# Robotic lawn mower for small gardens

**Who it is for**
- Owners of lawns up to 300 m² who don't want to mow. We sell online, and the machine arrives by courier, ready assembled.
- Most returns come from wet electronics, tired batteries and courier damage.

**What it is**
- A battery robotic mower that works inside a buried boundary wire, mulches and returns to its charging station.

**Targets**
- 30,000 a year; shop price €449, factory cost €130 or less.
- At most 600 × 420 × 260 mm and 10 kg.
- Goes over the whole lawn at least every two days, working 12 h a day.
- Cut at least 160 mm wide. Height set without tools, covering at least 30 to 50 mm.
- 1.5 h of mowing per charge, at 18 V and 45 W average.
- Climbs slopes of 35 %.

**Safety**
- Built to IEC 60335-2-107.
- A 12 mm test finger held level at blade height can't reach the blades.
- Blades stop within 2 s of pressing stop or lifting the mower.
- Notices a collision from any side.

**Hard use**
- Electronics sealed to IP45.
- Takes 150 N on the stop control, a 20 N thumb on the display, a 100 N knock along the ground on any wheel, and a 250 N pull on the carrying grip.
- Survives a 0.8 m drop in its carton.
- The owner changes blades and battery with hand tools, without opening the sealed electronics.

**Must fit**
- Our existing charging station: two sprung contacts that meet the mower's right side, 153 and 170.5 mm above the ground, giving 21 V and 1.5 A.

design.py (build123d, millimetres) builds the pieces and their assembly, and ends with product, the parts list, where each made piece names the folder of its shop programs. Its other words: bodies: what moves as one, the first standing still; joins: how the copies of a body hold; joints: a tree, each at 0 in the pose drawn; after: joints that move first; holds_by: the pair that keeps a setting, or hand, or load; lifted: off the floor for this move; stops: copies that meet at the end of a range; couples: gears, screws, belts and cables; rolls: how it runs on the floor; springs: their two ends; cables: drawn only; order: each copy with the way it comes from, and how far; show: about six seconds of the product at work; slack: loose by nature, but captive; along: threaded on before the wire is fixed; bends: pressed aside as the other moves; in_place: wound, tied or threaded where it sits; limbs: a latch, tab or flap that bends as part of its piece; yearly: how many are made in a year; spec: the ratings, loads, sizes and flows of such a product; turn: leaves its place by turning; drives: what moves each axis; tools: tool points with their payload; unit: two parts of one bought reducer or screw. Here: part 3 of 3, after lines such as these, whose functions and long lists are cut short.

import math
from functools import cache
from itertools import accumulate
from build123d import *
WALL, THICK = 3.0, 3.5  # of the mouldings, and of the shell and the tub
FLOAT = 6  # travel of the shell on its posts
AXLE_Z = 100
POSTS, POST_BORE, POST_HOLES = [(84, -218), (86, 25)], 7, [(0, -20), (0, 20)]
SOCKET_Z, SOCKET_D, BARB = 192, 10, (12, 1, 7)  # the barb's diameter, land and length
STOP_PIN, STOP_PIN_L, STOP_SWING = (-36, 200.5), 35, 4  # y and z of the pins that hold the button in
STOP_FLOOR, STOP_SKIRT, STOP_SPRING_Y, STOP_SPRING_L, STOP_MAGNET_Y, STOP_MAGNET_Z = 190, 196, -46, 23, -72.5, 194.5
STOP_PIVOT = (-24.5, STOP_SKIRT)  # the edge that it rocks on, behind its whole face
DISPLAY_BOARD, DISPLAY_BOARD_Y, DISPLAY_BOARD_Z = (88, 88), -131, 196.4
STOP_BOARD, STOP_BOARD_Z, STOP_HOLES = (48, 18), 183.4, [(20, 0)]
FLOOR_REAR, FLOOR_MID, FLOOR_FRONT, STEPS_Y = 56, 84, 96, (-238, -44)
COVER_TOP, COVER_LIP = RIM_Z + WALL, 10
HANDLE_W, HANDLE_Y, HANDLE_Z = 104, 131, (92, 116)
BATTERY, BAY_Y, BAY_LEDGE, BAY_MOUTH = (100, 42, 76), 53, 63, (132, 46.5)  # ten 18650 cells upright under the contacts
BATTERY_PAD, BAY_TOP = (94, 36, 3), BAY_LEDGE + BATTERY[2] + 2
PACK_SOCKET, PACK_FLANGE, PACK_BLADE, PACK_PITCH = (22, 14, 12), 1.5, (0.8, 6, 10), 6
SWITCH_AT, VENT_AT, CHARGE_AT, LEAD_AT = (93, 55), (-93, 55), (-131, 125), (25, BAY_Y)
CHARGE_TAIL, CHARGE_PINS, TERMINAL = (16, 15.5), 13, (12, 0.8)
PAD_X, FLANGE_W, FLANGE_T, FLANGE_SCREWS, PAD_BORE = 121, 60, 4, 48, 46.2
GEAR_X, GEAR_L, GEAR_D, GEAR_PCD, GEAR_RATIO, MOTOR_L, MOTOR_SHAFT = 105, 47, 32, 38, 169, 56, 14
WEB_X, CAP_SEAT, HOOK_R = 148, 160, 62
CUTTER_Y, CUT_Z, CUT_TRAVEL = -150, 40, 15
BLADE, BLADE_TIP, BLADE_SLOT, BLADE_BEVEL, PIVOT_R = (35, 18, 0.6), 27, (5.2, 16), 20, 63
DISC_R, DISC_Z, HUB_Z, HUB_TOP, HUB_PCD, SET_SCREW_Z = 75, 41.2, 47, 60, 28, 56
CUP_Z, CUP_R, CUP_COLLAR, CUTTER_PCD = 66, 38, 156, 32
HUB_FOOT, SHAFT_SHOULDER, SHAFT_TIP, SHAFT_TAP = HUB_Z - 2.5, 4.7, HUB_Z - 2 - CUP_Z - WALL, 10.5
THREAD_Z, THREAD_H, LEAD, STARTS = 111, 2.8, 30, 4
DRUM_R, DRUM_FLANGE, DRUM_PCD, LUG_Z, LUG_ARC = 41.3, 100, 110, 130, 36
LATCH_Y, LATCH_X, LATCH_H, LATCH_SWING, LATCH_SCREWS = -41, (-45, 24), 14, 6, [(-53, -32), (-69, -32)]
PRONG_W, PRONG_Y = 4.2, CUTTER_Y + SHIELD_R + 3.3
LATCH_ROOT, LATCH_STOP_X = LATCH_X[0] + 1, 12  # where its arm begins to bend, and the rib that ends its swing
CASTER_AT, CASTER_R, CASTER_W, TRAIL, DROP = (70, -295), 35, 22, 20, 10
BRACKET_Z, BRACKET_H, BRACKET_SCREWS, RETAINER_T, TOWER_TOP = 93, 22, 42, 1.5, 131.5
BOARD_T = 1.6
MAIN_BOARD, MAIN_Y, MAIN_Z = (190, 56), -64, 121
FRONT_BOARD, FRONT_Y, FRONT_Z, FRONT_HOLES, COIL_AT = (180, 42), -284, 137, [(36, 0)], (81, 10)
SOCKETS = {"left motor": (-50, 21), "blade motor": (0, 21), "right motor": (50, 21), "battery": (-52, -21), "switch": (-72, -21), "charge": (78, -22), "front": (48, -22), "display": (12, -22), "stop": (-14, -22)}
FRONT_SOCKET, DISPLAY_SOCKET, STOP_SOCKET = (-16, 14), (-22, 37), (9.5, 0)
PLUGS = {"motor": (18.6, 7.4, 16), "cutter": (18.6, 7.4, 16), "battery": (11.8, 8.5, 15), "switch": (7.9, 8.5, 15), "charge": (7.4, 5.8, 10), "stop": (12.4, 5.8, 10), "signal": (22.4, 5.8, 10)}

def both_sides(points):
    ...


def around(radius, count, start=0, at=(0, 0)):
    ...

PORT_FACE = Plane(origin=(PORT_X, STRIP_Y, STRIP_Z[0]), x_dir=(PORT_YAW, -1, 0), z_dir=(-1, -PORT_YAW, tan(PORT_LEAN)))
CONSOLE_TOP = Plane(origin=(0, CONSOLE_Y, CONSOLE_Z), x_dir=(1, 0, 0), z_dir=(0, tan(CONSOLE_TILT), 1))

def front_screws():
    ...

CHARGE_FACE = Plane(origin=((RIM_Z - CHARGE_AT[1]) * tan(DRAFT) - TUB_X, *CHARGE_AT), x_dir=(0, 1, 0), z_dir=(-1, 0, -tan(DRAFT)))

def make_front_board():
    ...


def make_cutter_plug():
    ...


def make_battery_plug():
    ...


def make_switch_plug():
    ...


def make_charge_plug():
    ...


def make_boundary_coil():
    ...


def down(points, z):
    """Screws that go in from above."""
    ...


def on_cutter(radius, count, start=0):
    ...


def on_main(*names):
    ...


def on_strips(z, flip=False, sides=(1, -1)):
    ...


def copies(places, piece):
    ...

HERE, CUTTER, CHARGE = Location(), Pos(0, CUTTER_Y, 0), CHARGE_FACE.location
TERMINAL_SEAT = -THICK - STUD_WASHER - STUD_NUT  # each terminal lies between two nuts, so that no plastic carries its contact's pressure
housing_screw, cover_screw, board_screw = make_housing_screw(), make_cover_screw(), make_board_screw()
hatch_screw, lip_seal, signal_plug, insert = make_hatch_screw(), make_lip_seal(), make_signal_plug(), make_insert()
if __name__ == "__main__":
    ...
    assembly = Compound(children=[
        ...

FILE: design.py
        *copies(on_main("blade motor"), make_cutter_plug()),  # Cutter plug
        *copies(on_main("battery"), make_battery_plug()),  # Battery plug
        *copies(on_main("switch"), make_switch_plug()),  # Switch plug
        *copies(on_main("charge"), make_charge_plug()),  # Charge plug
        *copies(on_main("front", "display"), signal_plug),  # Signal plug
        Pos(0, FRONT_Y, FRONT_Z) * make_front_board(),  # Front board-1
        *copies(down(front_screws(), FRONT_Z + BOARD_T), board_screw),  # Front board screw
        *copies(down([(x, FRONT_Y + y) for x, y in both_sides([COIL_AT])], FRONT_Z + BOARD_T), make_boundary_coil()),  # Boundary coil
        Location((FRONT_SOCKET[0], FRONT_Y + FRONT_SOCKET[1], FRONT_Z), (180, 0, 0)) * signal_plug,  # Signal plug-4
    ])


# ---- The product
X, Y, Z, XN, YN, ZN = [1, 0, 0], [0, 1, 0], [0, 0, 1], [-1, 0, 0], [0, -1, 0], [0, 0, -1]
SIDES = [(1, "left", 1), (2, "right", -1)]
GREY, BLACK, STEEL = "#4b5251 plastic", "#26282a plastic", "stainless steel"
CORES = ("black rubber", "red rubber")
GEARBOX = "planetary gearbox 32 mm, three stages, 169:1, 4.5 Nm"
WHEEL_MOTOR = "brushless motor 32 mm, 18 V 20 W 4850 rpm, with Hall sensors and a 20 mNm power-off brake, 56 mm long in all"
CUTTER_MOTOR = "brushless motor 42 mm, 18 V 60 W 3000 rpm, with Hall sensors, a thermistor and two sealed ball bearings"
AXLE_BEARING = "sealed ball bearing 6000-2RS, 10x26x8"
PORT_OUT, PORT_IN, CHARGE_OUT, CHARGE_IN = (list(face.z_dir * way) for face in (PORT_FACE, CHARGE_FACE) for way in (1, -1))


def each(name, last, first=1):
    return [f"{name}-{k}" for k in range(first, last + 1)]


def made(name, material, finish, **more):
    return {name: {"folder": name.lower().replace(" ", "_"), "material": material, "finish": finish, **more}}


def bought(name, what, finish=STEEL, **more):
    return {name: {"bought": what, "finish": finish, **more}}


def thread(male, d, pitch, start, end):
    return {"male": male, "d": d, "pitch": pitch, "from": list(start), "to": list(end)}


def put(names, way=Z, travel=30, **more):
    return {"put": [names] if isinstance(names, str) else names, "from": way, "travel": travel, **more}


def first(*names):
    return {"put": list(names)}


def socket(name, kind):
    """Where a lead leaves its plug on the main board."""
    x, z = SOCKETS[name]
    return [-x, MAIN_Y + BOARD_T + PLUGS[kind][2], MAIN_Z + z]


def lead(d, finish, *points):
    """Points lie on the chassis unless they name another body."""
    return {"d": d, "finish": finish, "through": [list(p) if isinstance(p[0], str) else ["chassis", *p] for p in points]}


def service_loop(name, kind, out):
    """A console lead's way through the tub's right rear corner to the main board. Drawn out, it lets the cover lie beside the tub."""
    x = socket(name, kind)[0]
    return [([-48, 10, 146 - out], [-0.7, 0.7, 0]), ([-78 - out, 50, 138 - out], [-0.2, 0.7, -0.7]), ([-78 - out, 66, 108], ZN), ([-78 - out, 46, 86], YN), ([-78 - out, 26, 105], [0, -0.2, 1]),
            ([-76 - out, 2, 124 + out], YN), ([-52, -25, 116 + out], [1, -0.1, 0]), ([x - 20, -25, 109 + out], [1, 0, -0.4]), (socket(name, kind), YN)]


def drive_steps(n, side):
    # The sun pinion comes with the gearbox, but is pressed on the motor's shaft before the motor goes in
    out, back = [side, 0, 0], [-side, 0, 0]
    bearings = [put([f"Axle bearing outer ring-{k}", f"Axle bearing inner ring-{k}"], way, 40) for k, way in ((n, back), (n + 2, out))]
    return [{"group": f"axle {n}", "steps": [first(f"Wheel axle-{n}"), *bearings]},
            first(f"Drive flange-{n}"), put(f"Axle seal-{n}", back, 40), put(f"@axle {n}", back, 60), put(f"Wave washer-{n}", back, 25),
            put([f"{part}-{n}" for part in ("Gearbox", "Gearbox output", "Sun pinion")], back, 25), put(each("Gearbox screw", 4 * n, 4 * n - 3), back, 15), put(f"Flange O-ring-{n}", back, 75),
            put([f"Wheel motor-{n}", f"Wheel rotor-{n}"], back, 20), put(each("Gearbox screw", 8 + 2 * n, 7 + 2 * n), back, 15)]


def caster_steps(n):
    return [{"group": f"fork {n}", "steps": [first(f"Caster fork-{n}"), put(f"Caster spindle-{n}", ZN, 110), put(f"Caster wheel-{n}", ZN, 60), put(f"Caster axle-{n}", XN, 45), put(f"Axle clip-{n}", Z, 60), put(f"Wear washer-{n}", Z, 45), put(f"Lift magnet-{n}", Z, 8)]},
            {"group": f"caster {n}", "steps": [first(f"Caster bracket-{n}"), put(f"Caster bearing-{n}", ZN, 12), put(f"Caster bearing-{n + 2}", Z, 12), put(f"Bearing retainer-{n}", ZN, 8), put(f"@fork {n}", ZN, 45), put(f"Spindle clip-{n}", XN, 15)]},
            put(f"@caster {n}", ZN, 90)]


product = {
    "name": "Mac Allister robotic lawn mower",
    "yearly": 30000,
    "pieces": {
        **made("Shell", "ASA", GREY), **made("Top frame", "ASA", "#f6f6f6 plastic"), **made("Console", "ASA", GREY), **made("Stop button", "ASA", "#e8282d plastic"),
        **made("Stop spring", "stainless steel 304", STEEL),
        **made("Key foil", "PET", "#9a9d9d plastic"), **made("Window", "PC", "clear"), **made("Key mat", "rubber EPDM", "#505656 rubber"),
        **made("Charging strip", "brass C260", "nickel"), **made("Shell post", "rubber EPDM", "black rubber"), **made("Post cap", "PA6-GF30", BLACK),
        **made("Wheel", "PP-GF30", GREY), **made("Tyre", "TPE", "#4b5251 rubber"), **made("Hubcap", "ASA", "#f6f6f6 plastic"),
        **made("Tub", "PP-GF30", BLACK), **made("Cover", "PC-ABS", BLACK), **made("Perimeter seal", "silicone", "#c8c8c0 rubber"),
        **{name: piece for foam in ("Console gasket", "Hatch gasket", "Battery pad") for name, piece in made(foam, "foam", "black rubber").items()},  # closed-cell EPDM foam
        **made("Hatch", "PP-GF30", BLACK), **made("Battery strap", "stainless steel 304", STEEL), **made("Board carrier", "ABS V0", "#8a8d8f plastic"),
        **made("Drive flange", "aluminium A380", "aluminium", threads=[thread(False, 3, 0.5, (x, y, GEAR_X - PAD_X), (x, y, GEAR_X - PAD_X + 8)) for x, y in around(GEAR_PCD / 2, 4)]),
        **made("Wheel axle", "stainless steel 303", STEEL),
        **made("Motor cup", "PA6-GF30", "#3a3d40 plastic"), **made("Drum", "PP-GF30", "#8a8d8f plastic"), **made("Height latch", "acetal (POM)", BLACK),
        **made("Wiper ring", "rubber EPDM", "black rubber"), **made("Shield", "PP-GF30", BLACK), **made("Disc hub", "aluminium 6061-T6", "aluminium"), **made("Blade disc", "PA6-GF30", "#3a3d40 plastic"),
        **made("Blade", "stainless steel 420", STEEL), **made("Blade screw", "stainless steel 304", STEEL),
        **made("Caster bracket", "PA6-GF30", BLACK), **made("Caster fork", "PA6-GF30", BLACK), **made("Caster wheel", "PP", GREY),
        **made("Caster spindle", "stainless steel 304", STEEL), **made("Caster axle", "stainless steel 304", STEEL), **made("Bearing retainer", "stainless steel 304", STEEL),
        **made("Main board", "FR4", "green"), **made("Front board", "FR4", "green"), **made("Display board", "FR4", "green"), **made("Stop board", "FR4", "green"),

        **bought("Gearbox", GEARBOX, "steel", grams=225, threads=[thread(False, 3, 0.5, (x, y, -GEAR_L), (x, y, 7 - GEAR_L)) for x, y in around(GEAR_PCD / 2, 2, 45)]),
        **bought("Gearbox output", GEARBOX, "steel", grams=20), **bought("Sun pinion", GEARBOX, "steel", grams=8),
        **bought("Wheel motor", WHEEL_MOTOR, "zinc steel", grams=200), **bought("Wheel rotor", WHEEL_MOTOR, "steel", grams=45),
        **bought("Blade motor", CUTTER_MOTOR, "zinc steel", grams=400, threads=[thread(False, 3, 0.5, (x, y, 0), (x, y, 7)) for x, y in around(CUTTER_PCD / 2, 4, 45)]),
        **bought("Blade rotor", CUTTER_MOTOR, "steel", grams=130, threads=[thread(False, 4, 0.7, (0, 0, SHAFT_TIP), (0, 0, SHAFT_TIP + SHAFT_TAP))]),
        **bought("Battery", "lithium-ion battery pack 18 V 5.2 Ah (5S2P 18650) with protection board and thermistor", "black plastic", grams=520),
        **bought("Battery socket", "blade terminal block for a battery pack, 3 ways, 15 A, snap-in", "black plastic", material="PA6", grams=6),
        **bought("Main switch", "sealed rocker switch 24 V 12 A IP67, snap-in", "black plastic", material="PA6", grams=6),
        **bought("Vent", "membrane vent plug 12 mm IP67, snap-in", "black plastic", material="PA6", grams=2),
        **bought("Charge socket", "sealed M8 panel socket, 2 ways, 4 A IP67", "black plastic", grams=7, threads=[thread(True, 8, 1, (0, 0, 0), (0, 0, -9)), thread(True, 8, 1, (0, 0, 3.5), (0, 0, 9.5))]),
        **bought("Shell plug", "sealed M8 right-angle plug, 2 ways, 4 A IP67", "black plastic", grams=7, threads=[thread(False, 8, 1, (0, 0, 4), (0, 0, 9.5))]),
        **bought("Ring terminal", "crimp ring terminal M3 for 0.75 mm2", "nickel", material="copper", grams=0.5),
        **bought("Stop pin", "grooved pin ISO 8741 4x35, stainless", material="stainless steel 303", grams=3.5),
        **bought("Display", "four-digit red LED display 14 mm, common cathode, 14 pins, with a colon and four status lamps", "#b8323a plastic", material="PC", grams=9),
        **bought("Boundary coil", "radial inductor 10 mH on a ferrite drum", "black plastic", grams=4),
        **bought("Motor plug", "Molex Micro-Fit 3.0 header and plug, 10 ways, 8.5 A", "black plastic", material="PA6", grams=4),
        **bought("Cutter plug", "Molex Micro-Fit 3.0 header and plug, 10 ways, 8.5 A", "black plastic", material="PA6", grams=4),
        **bought("Battery plug", "JST VH header and plug, 3 ways, 10 A", "white plastic", material="PA6", grams=2),
        **bought("Switch plug", "JST VH header and plug, 2 ways, 10 A", "white plastic", material="PA6", grams=2),
        **bought("Charge plug", "JST XH header and plug, 2 ways, 3 A", "white plastic", material="PA6", grams=1),
        **bought("Stop plug", "JST XH header and plug, 4 ways, 3 A", "white plastic", material="PA6", grams=1),
        **bought("Signal plug", "JST XH header and plug, 8 ways, 3 A", "white plastic", material="PA6", grams=2),
        **bought("Axle bearing outer ring", AXLE_BEARING, "steel", grams=13), **bought("Axle bearing inner ring", AXLE_BEARING, "steel", grams=6), **bought("Caster bearing", "sealed ball bearing 608-2RS, 8x22x7, stainless", grams=12),
        **bought("Wave washer", "wave spring washer for a 6000 bearing, 21.5x25.7, 60 N at 1 mm high", "steel", material="spring steel", grams=0.4),
        **bought("Axle seal", "radial shaft seal 10x18x4 NBR", "black rubber", material="rubber NBR", grams=2), **bought("Cutter seal", "radial shaft seal 10x18x4 NBR", "black rubber", material="rubber NBR", grams=2),
        **bought("Flange O-ring", "ORING 46.5x2", "black rubber"), **bought("Drum O-ring", "ORING 89x2", "black rubber"), **bought("Motor O-ring", "ORING 38x1.5", "black rubber"), **bought("Socket O-ring", "ORING 9x1.5", "black rubber"),
        **bought("Lift magnet", "MAGNET 5x3", "nickel"), **bought("Stop magnet", "MAGNET 6x3", "nickel"), **bought("Bump magnet", "MAGNET 12x4", "nickel"),
        **bought("Spindle clip", "DIN6799 7"), **bought("Axle clip", "DIN6799 5"), **bought("Wear washer", "shim washer DIN 988 8x14x1", material="stainless steel 304", grams=1),
        # Machine screws and the set screw are A2 and come with a locking patch, as do the blade screws; the tapping screws have a thread for plastics
        **bought("Wheel washer", "ISO7089 M5"), **bought("Wheel screw", "ISO4762 M5x12"), **bought("Gearbox screw", "ISO4762 M3x10"), **bought("Set screw", "ISO4026 M4x6"),
        **bought("Hub washer", "large washer ISO 7093 M4, 4.3x12x1", material="stainless steel 304", grams=0.8),
        **bought("Strip stud", "STUD M3x15"), **bought("Strip washer", "ISO7089 M3"), **bought("Terminal nut", "ISO4032 M3"), **bought("Strip nut", "ISO10511 M3"),
        **bought("Blade insert", "INSERT M4x8", "brass"), **bought("Socket nut", "ISO4035 M8x1"), **bought("Hatch insert", "INSERT M4x8", "brass"), **bought("Cover screw", "TAPPING 4.2x16"),
        **{f"{use} screw": {"bought": size, "finish": STEEL} for size, uses in {
            "TAPPING 4.2x13": ("Frame", "Post", "Console", "Flange", "Drum", "Shield", "Bracket", "Strap", "Carrier", "Latch"),
            "TAPPING 2.9x9.5": ("Display", "Main board", "Front board", "Stop board"), "ISO7045 M3x8": ("Motor",), "ISO7045 M4x8": ("Disc",), "ISO7045 M4x10": ("Hatch", "Hub")}.items() for use in uses},
    },
    "bodies": {
        "chassis": ["Tub-1"],
        "shell": ["Shell-1", "Top frame-1", "Bump magnet-1", *each("Frame screw", 8), *each("Charging strip", 2), *each("Strip stud", 4), *each("Strip washer", 4), *each("Terminal nut", 2), *each("Strip nut", 4), *each("Ring terminal", 2)],
        "stop button": ["Stop button-1", "Stop magnet-1"],
        **{f"{name} wheel": [f"{part}-{n}" for part in ("Wheel", "Tyre", "Hubcap", "Wheel axle", "Wheel washer", "Wheel screw", "Gearbox output", "Axle bearing inner ring")] + [f"Axle bearing inner ring-{n + 2}"] for n, name, _ in SIDES},
        **{f"{name} rotor": [f"Wheel rotor-{n}", f"Sun pinion-{n}"] for n, name, _ in SIDES},
        "cutter": ["Motor cup-1", "Cutter seal-1", "Motor O-ring-1", "Blade motor-1", "Shield-1", *each("Motor screw", 4), *each("Shield screw", 3)],
        "disc": ["Blade rotor-1", "Disc hub-1", "Set screw-1", "Hub washer-1", "Hub screw-1", "Blade disc-1", *each("Disc screw", 3), *each("Blade screw", 3), *each("Blade insert", 3)],
        **{f"blade {n}": [f"Blade-{n}"] for n in (1, 2, 3)},
        **{f"{name} caster": [f"{part}-{n}" for part in ("Caster fork", "Caster spindle", "Wear washer", "Spindle clip", "Lift magnet", "Caster axle", "Axle clip")] for n, name, _ in SIDES},
        **{f"{name} caster wheel": [f"Caster wheel-{n}"] for n, name, _ in SIDES},
    },
    "joins": [
        ["Main switch-1", "Tub-1", "snap"], ["Vent-1", "Tub-1", "snap"], ["Battery socket-1", "Tub-1", "snap"], ["Battery pad-1", "Battery-1", "glue"],
        *([f"Strip stud-{k}", f"Charging strip-{(k + 1) // 2}", "press"] for k in range(1, 5)),
        *([post, cap, "press"] for post, cap in zip(each("Shell post", 4), each("Post cap", 4))),
        *([name, "Tub-1", "press"] for name in each("Hatch insert", 6)), *([name, "Blade disc-1", "press"] for name in each("Blade insert", 3)),  # knurled, and set with heat
        ["Bump magnet-1", "Shell-1", "glue"], ["Stop magnet-1", "Stop button-1", "glue"], *([name, "Console-1", "press"] for name in each("Stop pin", 2)),
        ["Window-1", "Console-1", "glue"], ["Key foil-1", "Console-1", "glue"], ["Cutter seal-1", "Motor cup-1", "press"],
        ["Display-1", "Display board-1", "solder"], ["Signal plug-1", "Display board-1", "solder"], ["Stop plug-1", "Stop board-1", "solder"],
        *([part, "Front board-1", "solder"] for part in ("Signal plug-4", *each("Boundary coil", 2))),
        *([part, "Main board-1", "solder"] for part in (*each("Motor plug", 2), "Cutter plug-1", "Battery plug-1", "Switch plug-1", "Charge plug-1", "Stop plug-2", "Signal plug-2", "Signal plug-3")),
        *(join for n in (1, 2) for join in (
            [f"Tyre-{n}", f"Wheel-{n}", "overmould"], [f"Hubcap-{n}", f"Wheel-{n}", "snap"], [f"Axle seal-{n}", f"Drive flange-{n}", "press"], [f"Sun pinion-{n}", f"Wheel rotor-{n}", "press"],
            [f"Caster spindle-{n}", f"Caster fork-{n}", "press"], [f"Lift magnet-{n}", f"Caster spindle-{n}", "glue"],
            [f"Spindle clip-{n}", f"Caster spindle-{n}", "snap"], [f"Axle clip-{n}", f"Caster axle-{n}", "snap"],
            *([f"Caster bearing-{k}", f"Caster bracket-{n}", "press"] for k in (n, n + 2)),
            *([f"Axle bearing inner ring-{k}", f"Wheel axle-{n}", "press"] for k in (n, n + 2)))),
    ],

    "joints": [
        *({"name": f"{name} wheel", "type": "hinge", "on": "chassis", "moves": f"{name} wheel", "at": [side * WEB_X, 0, AXLE_Z], "axis": X} for _, name, side in SIDES),
        *({"name": f"{name} rotor", "type": "hinge", "on": "chassis", "moves": f"{name} rotor", "at": [side * (GEAR_X - GEAR_L), 0, AXLE_Z], "axis": X} for _, name, side in SIDES),
        {"name": "height", "type": "screw", "on": "chassis", "moves": "cutter", "at": [0, CUTTER_Y, LUG_Z], "axis": Z, "pitch": LEAD, "range": [-360 * CUT_TRAVEL / LEAD, 360 * CUT_TRAVEL / LEAD], "after": {"latch": LATCH_SWING}, "holds_by": ["Height latch-1", "Shield-1"]},
        {"name": "disc", "type": "hinge", "on": "cutter", "moves": "disc", "at": [0, CUTTER_Y, HUB_TOP], "axis": Z},
        *({"name": f"blade {n}", "type": "hinge", "on": "disc", "moves": f"blade {n}", "at": [x, y, CUT_Z], "axis": Z, "slack": True} for n, (x, y) in enumerate(on_cutter(PIVOT_R, 3), 1)),
        *({"name": f"{name} caster", "type": "turn-slide", "on": "chassis", "moves": f"{name} caster", "at": [side * CASTER_AT[0], CASTER_AT[1], BRACKET_Z], "axis": Z, "range": {"slide": [-DROP, 0], "turn": [-180, 180]}, "lifted": True, "holds_by": "load"} for _, name, side in SIDES),
        *({"name": f"{name} caster wheel", "type": "hinge", "on": f"{name} caster", "moves": f"{name} caster wheel", "at": [side * CASTER_AT[0], CASTER_AT[1] + TRAIL, CASTER_R], "axis": X} for _, name, side in SIDES),
        # The shell has no guide: it floats on its posts in every level direction
        {"name": "bump", "type": "slide", "on": "chassis", "moves": "shell", "at": [0, -95, SOCKET_Z], "axis": Y, "range": [-FLOAT, FLOAT]},
        {"name": "stop", "type": "hinge", "on": "chassis", "moves": "stop button", "at": [0, *STOP_PIVOT], "axis": X, "range": [0, STOP_SWING]},
    ],
    "stops": [
        {"joint": "height", "at": -360 * CUT_TRAVEL / LEAD, "between": ["Motor cup-1", "Drum-1"]}, {"joint": "height", "at": 360 * CUT_TRAVEL / LEAD, "between": ["Shield-1", "Tub-1"]},
        {"joint": "latch", "at": LATCH_SWING, "between": ["latch", "Tub-1"]},
        {"joint": "stop", "at": 0, "between": ["Stop button-1", "Stop pin-1"]}, {"joint": "stop", "at": STOP_SWING, "between": ["Stop button-1", "Console-1"]},
        *({"joint": "bump", "at": at, "between": ["Shell-1", "Console-1"]} for at in (-FLOAT, FLOAT)),
        *({"joint": f"{name} caster.slide", "at": -DROP, "between": [f"Spindle clip-{n}", f"Caster bearing-{n + 2}"]} for n, name, _ in SIDES),
        *({"joint": f"{name} caster.slide", "at": 0, "between": [f"Wear washer-{n}", f"Caster bearing-{n}"]} for n, name, _ in SIDES),
    ],
    "couples": [{"follows": f"{name} rotor", "drive": f"{name} wheel", "ratio": GEAR_RATIO, "between": [f"Sun pinion-{n}", f"Gearbox output-{n}"], "unit": True} for n, name, _ in SIDES],
    "drives": [
        *({"joint": f"{name} wheel", "by": [f"Wheel motor-{n}", f"Wheel rotor-{n}"], "rated": 4.5, "peak": 4.5, "speed": 172} for n, name, _ in SIDES),
        {"joint": "disc", "by": ["Blade motor-1", "Blade rotor-1"], "rated": 0.19, "peak": 0.32, "speed": 18000},
    ],
    "tools": [{"on": "Blade disc-1", "at": [0, CUTTER_Y, CUT_Z], "payload_kg": 0}],
    "rolls": {"along": YN, "wheels": [*([f"{name} wheel", f"Tyre-{n}"] for n, name, _ in SIDES), *([f"{name} caster wheel", f"Caster wheel-{n}"] for n, name, _ in SIDES)]},
    "limbs": [{"name": "latch", "of": "Height latch-1", "box": [[LATCH_ROOT, PRONG_Y - 1, FLOOR_REAR - LATCH_H - 1], [LATCH_X[1] + 3, LATCH_Y + 3, FLOOR_REAR]],
               "at": [LATCH_ROOT, LATCH_Y, FLOOR_REAR - LATCH_H / 2], "axis": Z, "range": [0, LATCH_SWING]}],
    "bends": [["Wiper ring-1", "Motor cup-1"]],
    "springs": [
        {"copy": "Stop spring-1", "from": ["chassis", [0, STOP_SPRING_Y, STOP_FLOOR]], "to": ["stop button", [0, STOP_SPRING_Y, STOP_FLOOR + STOP_SPRING_L]]},
        *({"copy": post, "from": ["chassis", [x, y, COVER_TOP]], "to": ["shell", [x, y, SOCKET_Z]]} for post, (x, y) in zip(each("Shell post", 4), both_sides(POSTS))),
    ],
    # Rails. 18 V (15 to 21) from the battery, by its socket, through the 10 A fuse and the main switch: 5 A running, 8.5 A peak.
    #   21 V, 1.5 A from the dock's charger by the side contacts and the tub's socket, through a 2 A fuse, a switch and a diode.
    #   5 V, 0.5 A from the main board's step-down converter, and 3.3 V, 0.15 A from its regulator. The converter is fed by a diode each from battery and dock, so a mower whose pack has cut off wakes on the dock and charges.
    # Wheel motors, 0.5 A on a slope and 1.3 A at most (the gearbox's 4.5 Nm), and blade motor, 1.4 A mowing, 3.4 A rated and 5.8 A at most: each on its own MCT8316Z (8 A peak), which limits it to that
    #   and commutates by the Hall sensors, by a lead of three 0.75 mm2 phases and five Hall wires. The processor gives speed and direction, and counts the drivers' pulses for odometry.
    #   The blade motor's lead has two more wires for its thermistor: it runs some 40 K over the tub's air, and at 90 C the mower pauses.
    #   Each wheel motor's lead has two more for its brake, which holds without current: a transistor releases it while the mower drives, and the stop latch cuts it off with the drivers.
    #   Braking, the blade motor gives more current than its driver bears, so three transistors beside the driver short its phases; they stay on when the driver is switched off.
    # Stop button: two Hall sensors on the stop board, by the stop lead. The processor reads one. The other sets a latch on the main board, which brakes all three motors by wire at once and switches their drivers off
    #   1.5 s later; a lost magnet, a broken lead and switching on set it too. Only the start key clears it, and only while the processor, given the code, allows that.
    # Boundary coils, the casters' two lift sensors and the shell's four bump sensors (fore and aft, left and right): front board, by the front lead. Tilt sensor and buzzer: main board. Pack thermistor: battery lead.
    "cables": [
        *(lead(5, "black rubber", (socket(f"{name} motor", "motor"), Y), ([side * 42, -20, 141], [-0.5 * side, 0.85, -0.1]), ([side * 30, 0, AXLE_Z + GEAR_D / 2], ZN)) for _, name, side in SIDES),
        lead(5, "black rubber", (socket("blade motor", "cutter"), Y), ([0, -27, 161], Z), ([0, -46, 180], YN), ([-14, -90, 174], YN), ([0, -127, 183], YN), ("cutter", [0, CUTTER_Y, 160], ZN), ("cutter", [0, CUTTER_Y, CUP_Z + WALL + 62], ZN)),
        lead(4, "red rubber", ([LEAD_AT[0] + PACK_SOCKET[0] / 2, BAY_Y, BAY_TOP + PACK_SOCKET[2] - 4], X), ([52, 50, 149], [1, -0.4, 0]), ([68, 24, 140], [0.2, -0.9, -0.4]), ([70, 2, 128], YN), ([56, -27, 116], [-0.2, -0.3, -1]), (socket("battery", "battery"), YN)),
        lead(4, "red rubber", ([*SWITCH_AT, FLOOR_REAR + 17], Z), ([92, 42, 112], [0, -0.6, 0.8]), ([85, 0, 130], YN), ([75, -27, 116], [-0.2, -0.2, -1]), (socket("switch", "switch"), YN)),
        lead(4, "grey rubber", ([FRONT_SOCKET[0], FRONT_Y + FRONT_SOCKET[1], FRONT_Z - PLUGS["signal"][2]], ZN), ([-28, -252, 109], [-0.6, 0.8, 0]), ([-88, -185, 110], [-0.4, 0.9, 0]), ([-102.5, -85, 112], Y), ([-102.5, -58, 110], Y), ([-74, -28, 102], X), (socket("front", "signal"), YN)),
        lead(4, "grey rubber", ([DISPLAY_SOCKET[0], DISPLAY_BOARD_Y + DISPLAY_SOCKET[1], DISPLAY_BOARD_Z - PLUGS["signal"][2]], ZN), ([-26, -72, 165], Y), ([-28, -24, 148], [-0.2, 1, -0.1]), *service_loop("display", "signal", 0)),
        lead(4, "grey rubber", ([STOP_SOCKET[0], STOP_MAGNET_Y + STOP_SOCKET[1], STOP_BOARD_Z - PLUGS["stop"][2]], ZN), ([12, -56, 157], [0, 1, -0.1]), ([12, -26, 148], [-0.4, 0.85, -0.3]), ([-18, -6, 140], [-0.9, 0.4, 0]), *service_loop("stop", "stop", 5)),
        # With the shell on, a hand reaches its plug from below, between the tub and the skirt.
        *(lead(2.2, colour, ("shell", list((place * Pos(TERMINAL[0], 0, 2)).position), list(PORT_FACE.x_dir)), ("shell", [-147, -192 + way, high], [0.8, -0.2, -0.5]), ([-134, -186 - 3 * way, 138], [0.2, 0, -1]), ([-128, -166, CHARGE_AT[1] - 1.2 * way], Y),
               (list((CHARGE * Pos(-CHARGE_TAIL[0], 1.2 * way, CHARGE_TAIL[1])).position), Y)) for place, high, colour, way in zip(on_strips(TERMINAL_SEAT, True, [-1]), (152, 168), CORES, (-1, 1))),
        *(lead(2.2, colour, (list((CHARGE * Pos(0, -1.2 * way, -CHARGE_PINS)).position), X), ([-88, -118, CHARGE_AT[1] + 1.2 * way], Y), ([-102.5, -85, 128 + 2 * way], Y), ([-102.5, -62, 128 + 2 * way], Y), ([-88 + 1.25 * way, -36, 114 + 1.25 * way], [0.6, 0, -0.8]),
               ([a + b for a, b in zip(socket("charge", "charge"), (1.25 * way, 0, 0))], YN)) for colour, way in zip(CORES, (-1, 1))),
    ],
    "order": [
        first("Tub-1"), put(each("Hatch insert", 6), ZN, 12), put(["Main switch-1", "Vent-1"], ZN, 22), put("Battery socket-1", ZN, 100),
        put("Socket O-ring-1", CHARGE_OUT, 5), put("Charge socket-1", CHARGE_OUT, 18), put("Socket nut-1", CHARGE_IN, 18),
        *(step for n, name, side in SIDES for step in ({"group": f"{name} drive", "steps": drive_steps(n, side)}, put(f"@{name} drive", [side, 0, 0], 125), put(each("Flange screw", 4 * n, 4 * n - 3), [side, 0, 0], 18))),
        put(["Wiper ring-1", "Drum O-ring-1"], Z, 75),
        {"group": "height unit", "steps": [
            first("Motor cup-1"), put("Cutter seal-1", ZN, 10), put("Motor O-ring-1", Z, 95), put(["Blade motor-1", "Blade rotor-1"], Z, 120), put(each("Motor screw", 4), ZN, 12),
            put("Drum-1", ZN, 100, lead=LEAD, at=[0, CUTTER_Y, 0]), put("Disc hub-1", ZN, 20), put("Hub washer-1", ZN, 5), put("Hub screw-1", ZN, 14), put("Set screw-1", X, 35)]},
        put("@height unit", Z, 115), put(each("Drum screw", 4), Z, 70), put("Shield-1", ZN, 35), put(each("Shield screw", 3), ZN, 32), put("Height latch-1", ZN, 25), put(each("Latch screw", 2), ZN, 25),
        {"group": "blades", "steps": [first("Blade disc-1"), put(each("Blade insert", 3), ZN, 10), put(each("Blade", 3), ZN, 5), put(each("Blade screw", 3), ZN, 14)]},
        put("@blades", ZN, 20), put(each("Disc screw", 3), ZN, 20),
        *caster_steps(1), *caster_steps(2), put(each("Bracket screw", 4), ZN, 16),
        {"group": "controller", "steps": [first("Board carrier-1"), put("Main board-1", Y, 15), put([*each("Motor plug", 2), "Cutter plug-1", "Battery plug-1", "Switch plug-1", "Charge plug-1", "Stop plug-2", "Signal plug-2", "Signal plug-3"], Y, 10), put(each("Main board screw", 8), Y, 25)]},
        put("@controller", Z, 75), put(each("Carrier screw", 2), Z, 18),
        {"group": "sensors", "steps": [first("Front board-1"), put(each("Boundary coil", 2), Z, 10), put("Signal plug-4", ZN, 10)]},
        put("@sensors", Z, 40), put(each("Front board screw", 2), Z, 15),
        {"group": "panel", "steps": [first("Display board-1"), put("Display-1", Z, 10), put("Signal plug-1", ZN, 10)]},
        {"group": "stop switches", "steps": [first("Stop board-1"), put("Stop plug-1", ZN, 10)]},
        {"group": "button", "steps": [first("Stop button-1"), put("Stop magnet-1", ZN, 8)]},
        {"group": "console", "steps": [
            first("Console-1"), put("Window-1", list(CONSOLE_TOP.z_dir), 8), put("Key foil-1", list(CONSOLE_TOP.z_dir), 8), put("Key mat-1", ZN, 60), put("@panel", ZN, 60), put(each("Display screw", 6), ZN, 15),
            put("@stop switches", ZN, 40), put(each("Stop board screw", 2), ZN, 15), put("Stop spring-1", Z, 25), put("@button", Z, 25), put("Stop pin-1", X, 45), put("Stop pin-2", XN, 45)]},
        {"group": "cover", "steps": [first("Cover-1"), put("Console gasket-1", Z, 10), put("@console", Z, 20), put(each("Console screw", 10), Z, 18), put(each("Shell post", 4), Z, 10), put(each("Post cap", 4), Z, 50), put(each("Post screw", 8), Z, 18)]},
        put("Perimeter seal-1", Z, 12), put("@cover", Z, 45), put(each("Cover screw", 14), Z, 20),
        {"group": "pack", "steps": [first("Battery-1"), put("Battery pad-1", Z, 15)]}, put("@pack", ZN, 95), put("Battery strap-1", ZN, 15), put(each("Strap screw", 2), ZN, 22),
        {"group": "hatch", "steps": [first("Hatch-1"), put("Hatch gasket-1", Z, 8)]}, put("@hatch", ZN, 12), put(each("Hatch screw", 6), ZN, 14),
        *(step for n, name, side in SIDES for step in (
            {"group": f"{name} wheel", "steps": [first(f"Wheel-{n}"), {"put": [f"Tyre-{n}"], "in_place": "poured"}]},  # injected over the wheel
            put(f"@{name} wheel", [side, 0, 0], 30),
            put(f"Wheel washer-{n}", [side, 0, 0], 15), put(f"Wheel screw-{n}", [side, 0, 0], 25), put(f"Hubcap-{n}", [side, 0, 0], 28))),
        *({"group": f"contact {n}", "steps": [first(f"Charging strip-{n}"), put(each("Strip stud", 2 * n, 2 * n - 1), PORT_OUT, 18)]} for n in (1, 2)),
        {"group": "shell", "steps": [
            first("Shell-1"), put("Bump magnet-1", ZN, 8), put("Top frame-1", Z, 50), put(each("Frame screw", 8), ZN, 50),
            put("@contact 1", PORT_OUT, 36), put("@contact 2", PORT_OUT, 36), put(each("Strip washer", 4), PORT_IN, 12), put(each("Terminal nut", 2), PORT_IN, 12), put(each("Ring terminal", 2), PORT_IN, 12), put(each("Strip nut", 4), PORT_IN, 12)]},
        put("@shell", Z, 200), put("Shell plug-1", CHARGE_OUT, 10),
    ],
    "show": [
        {"move": {"latch": LATCH_SWING}, "seconds": 0.2}, {"move": {"height": -120}, "seconds": 0.8}, {"move": {"latch": 0}, "seconds": 0.2}, {"light": True, "move": {"disc": -720}, "seconds": 0.6},
        {"move": {"roll": 500, "disc": -3600}, "seconds": 2.2, "steady": True}, {"move": {"bump": FLOAT}, "seconds": 0.3},
        {"move": {"roll": 300, "disc": -5040, "bump": 0}, "seconds": 1.2}, {"move": {"stop": STOP_SWING, "disc": -5400}, "seconds": 0.5}, {"move": {"stop": 0}, "seconds": 0.3},
    ],
    "spec": {"grams": 8500, "volts": 18, "watts": 45, "ip": 45, "run_hours": 1.5,
             "loads": [{"joint": "left wheel", "newton_metres": 4.5}, {"on": "Stop button-1", "newtons": 150, "way": ZN}, {"on": "Caster wheel-1", "newtons": 100, "way": Y},
                       {"on": "Tub-1", "newtons": 250, "way": Y, "at": [0, HANDLE_Y - WALL, sum(HANDLE_Z) / 2]}]},
}
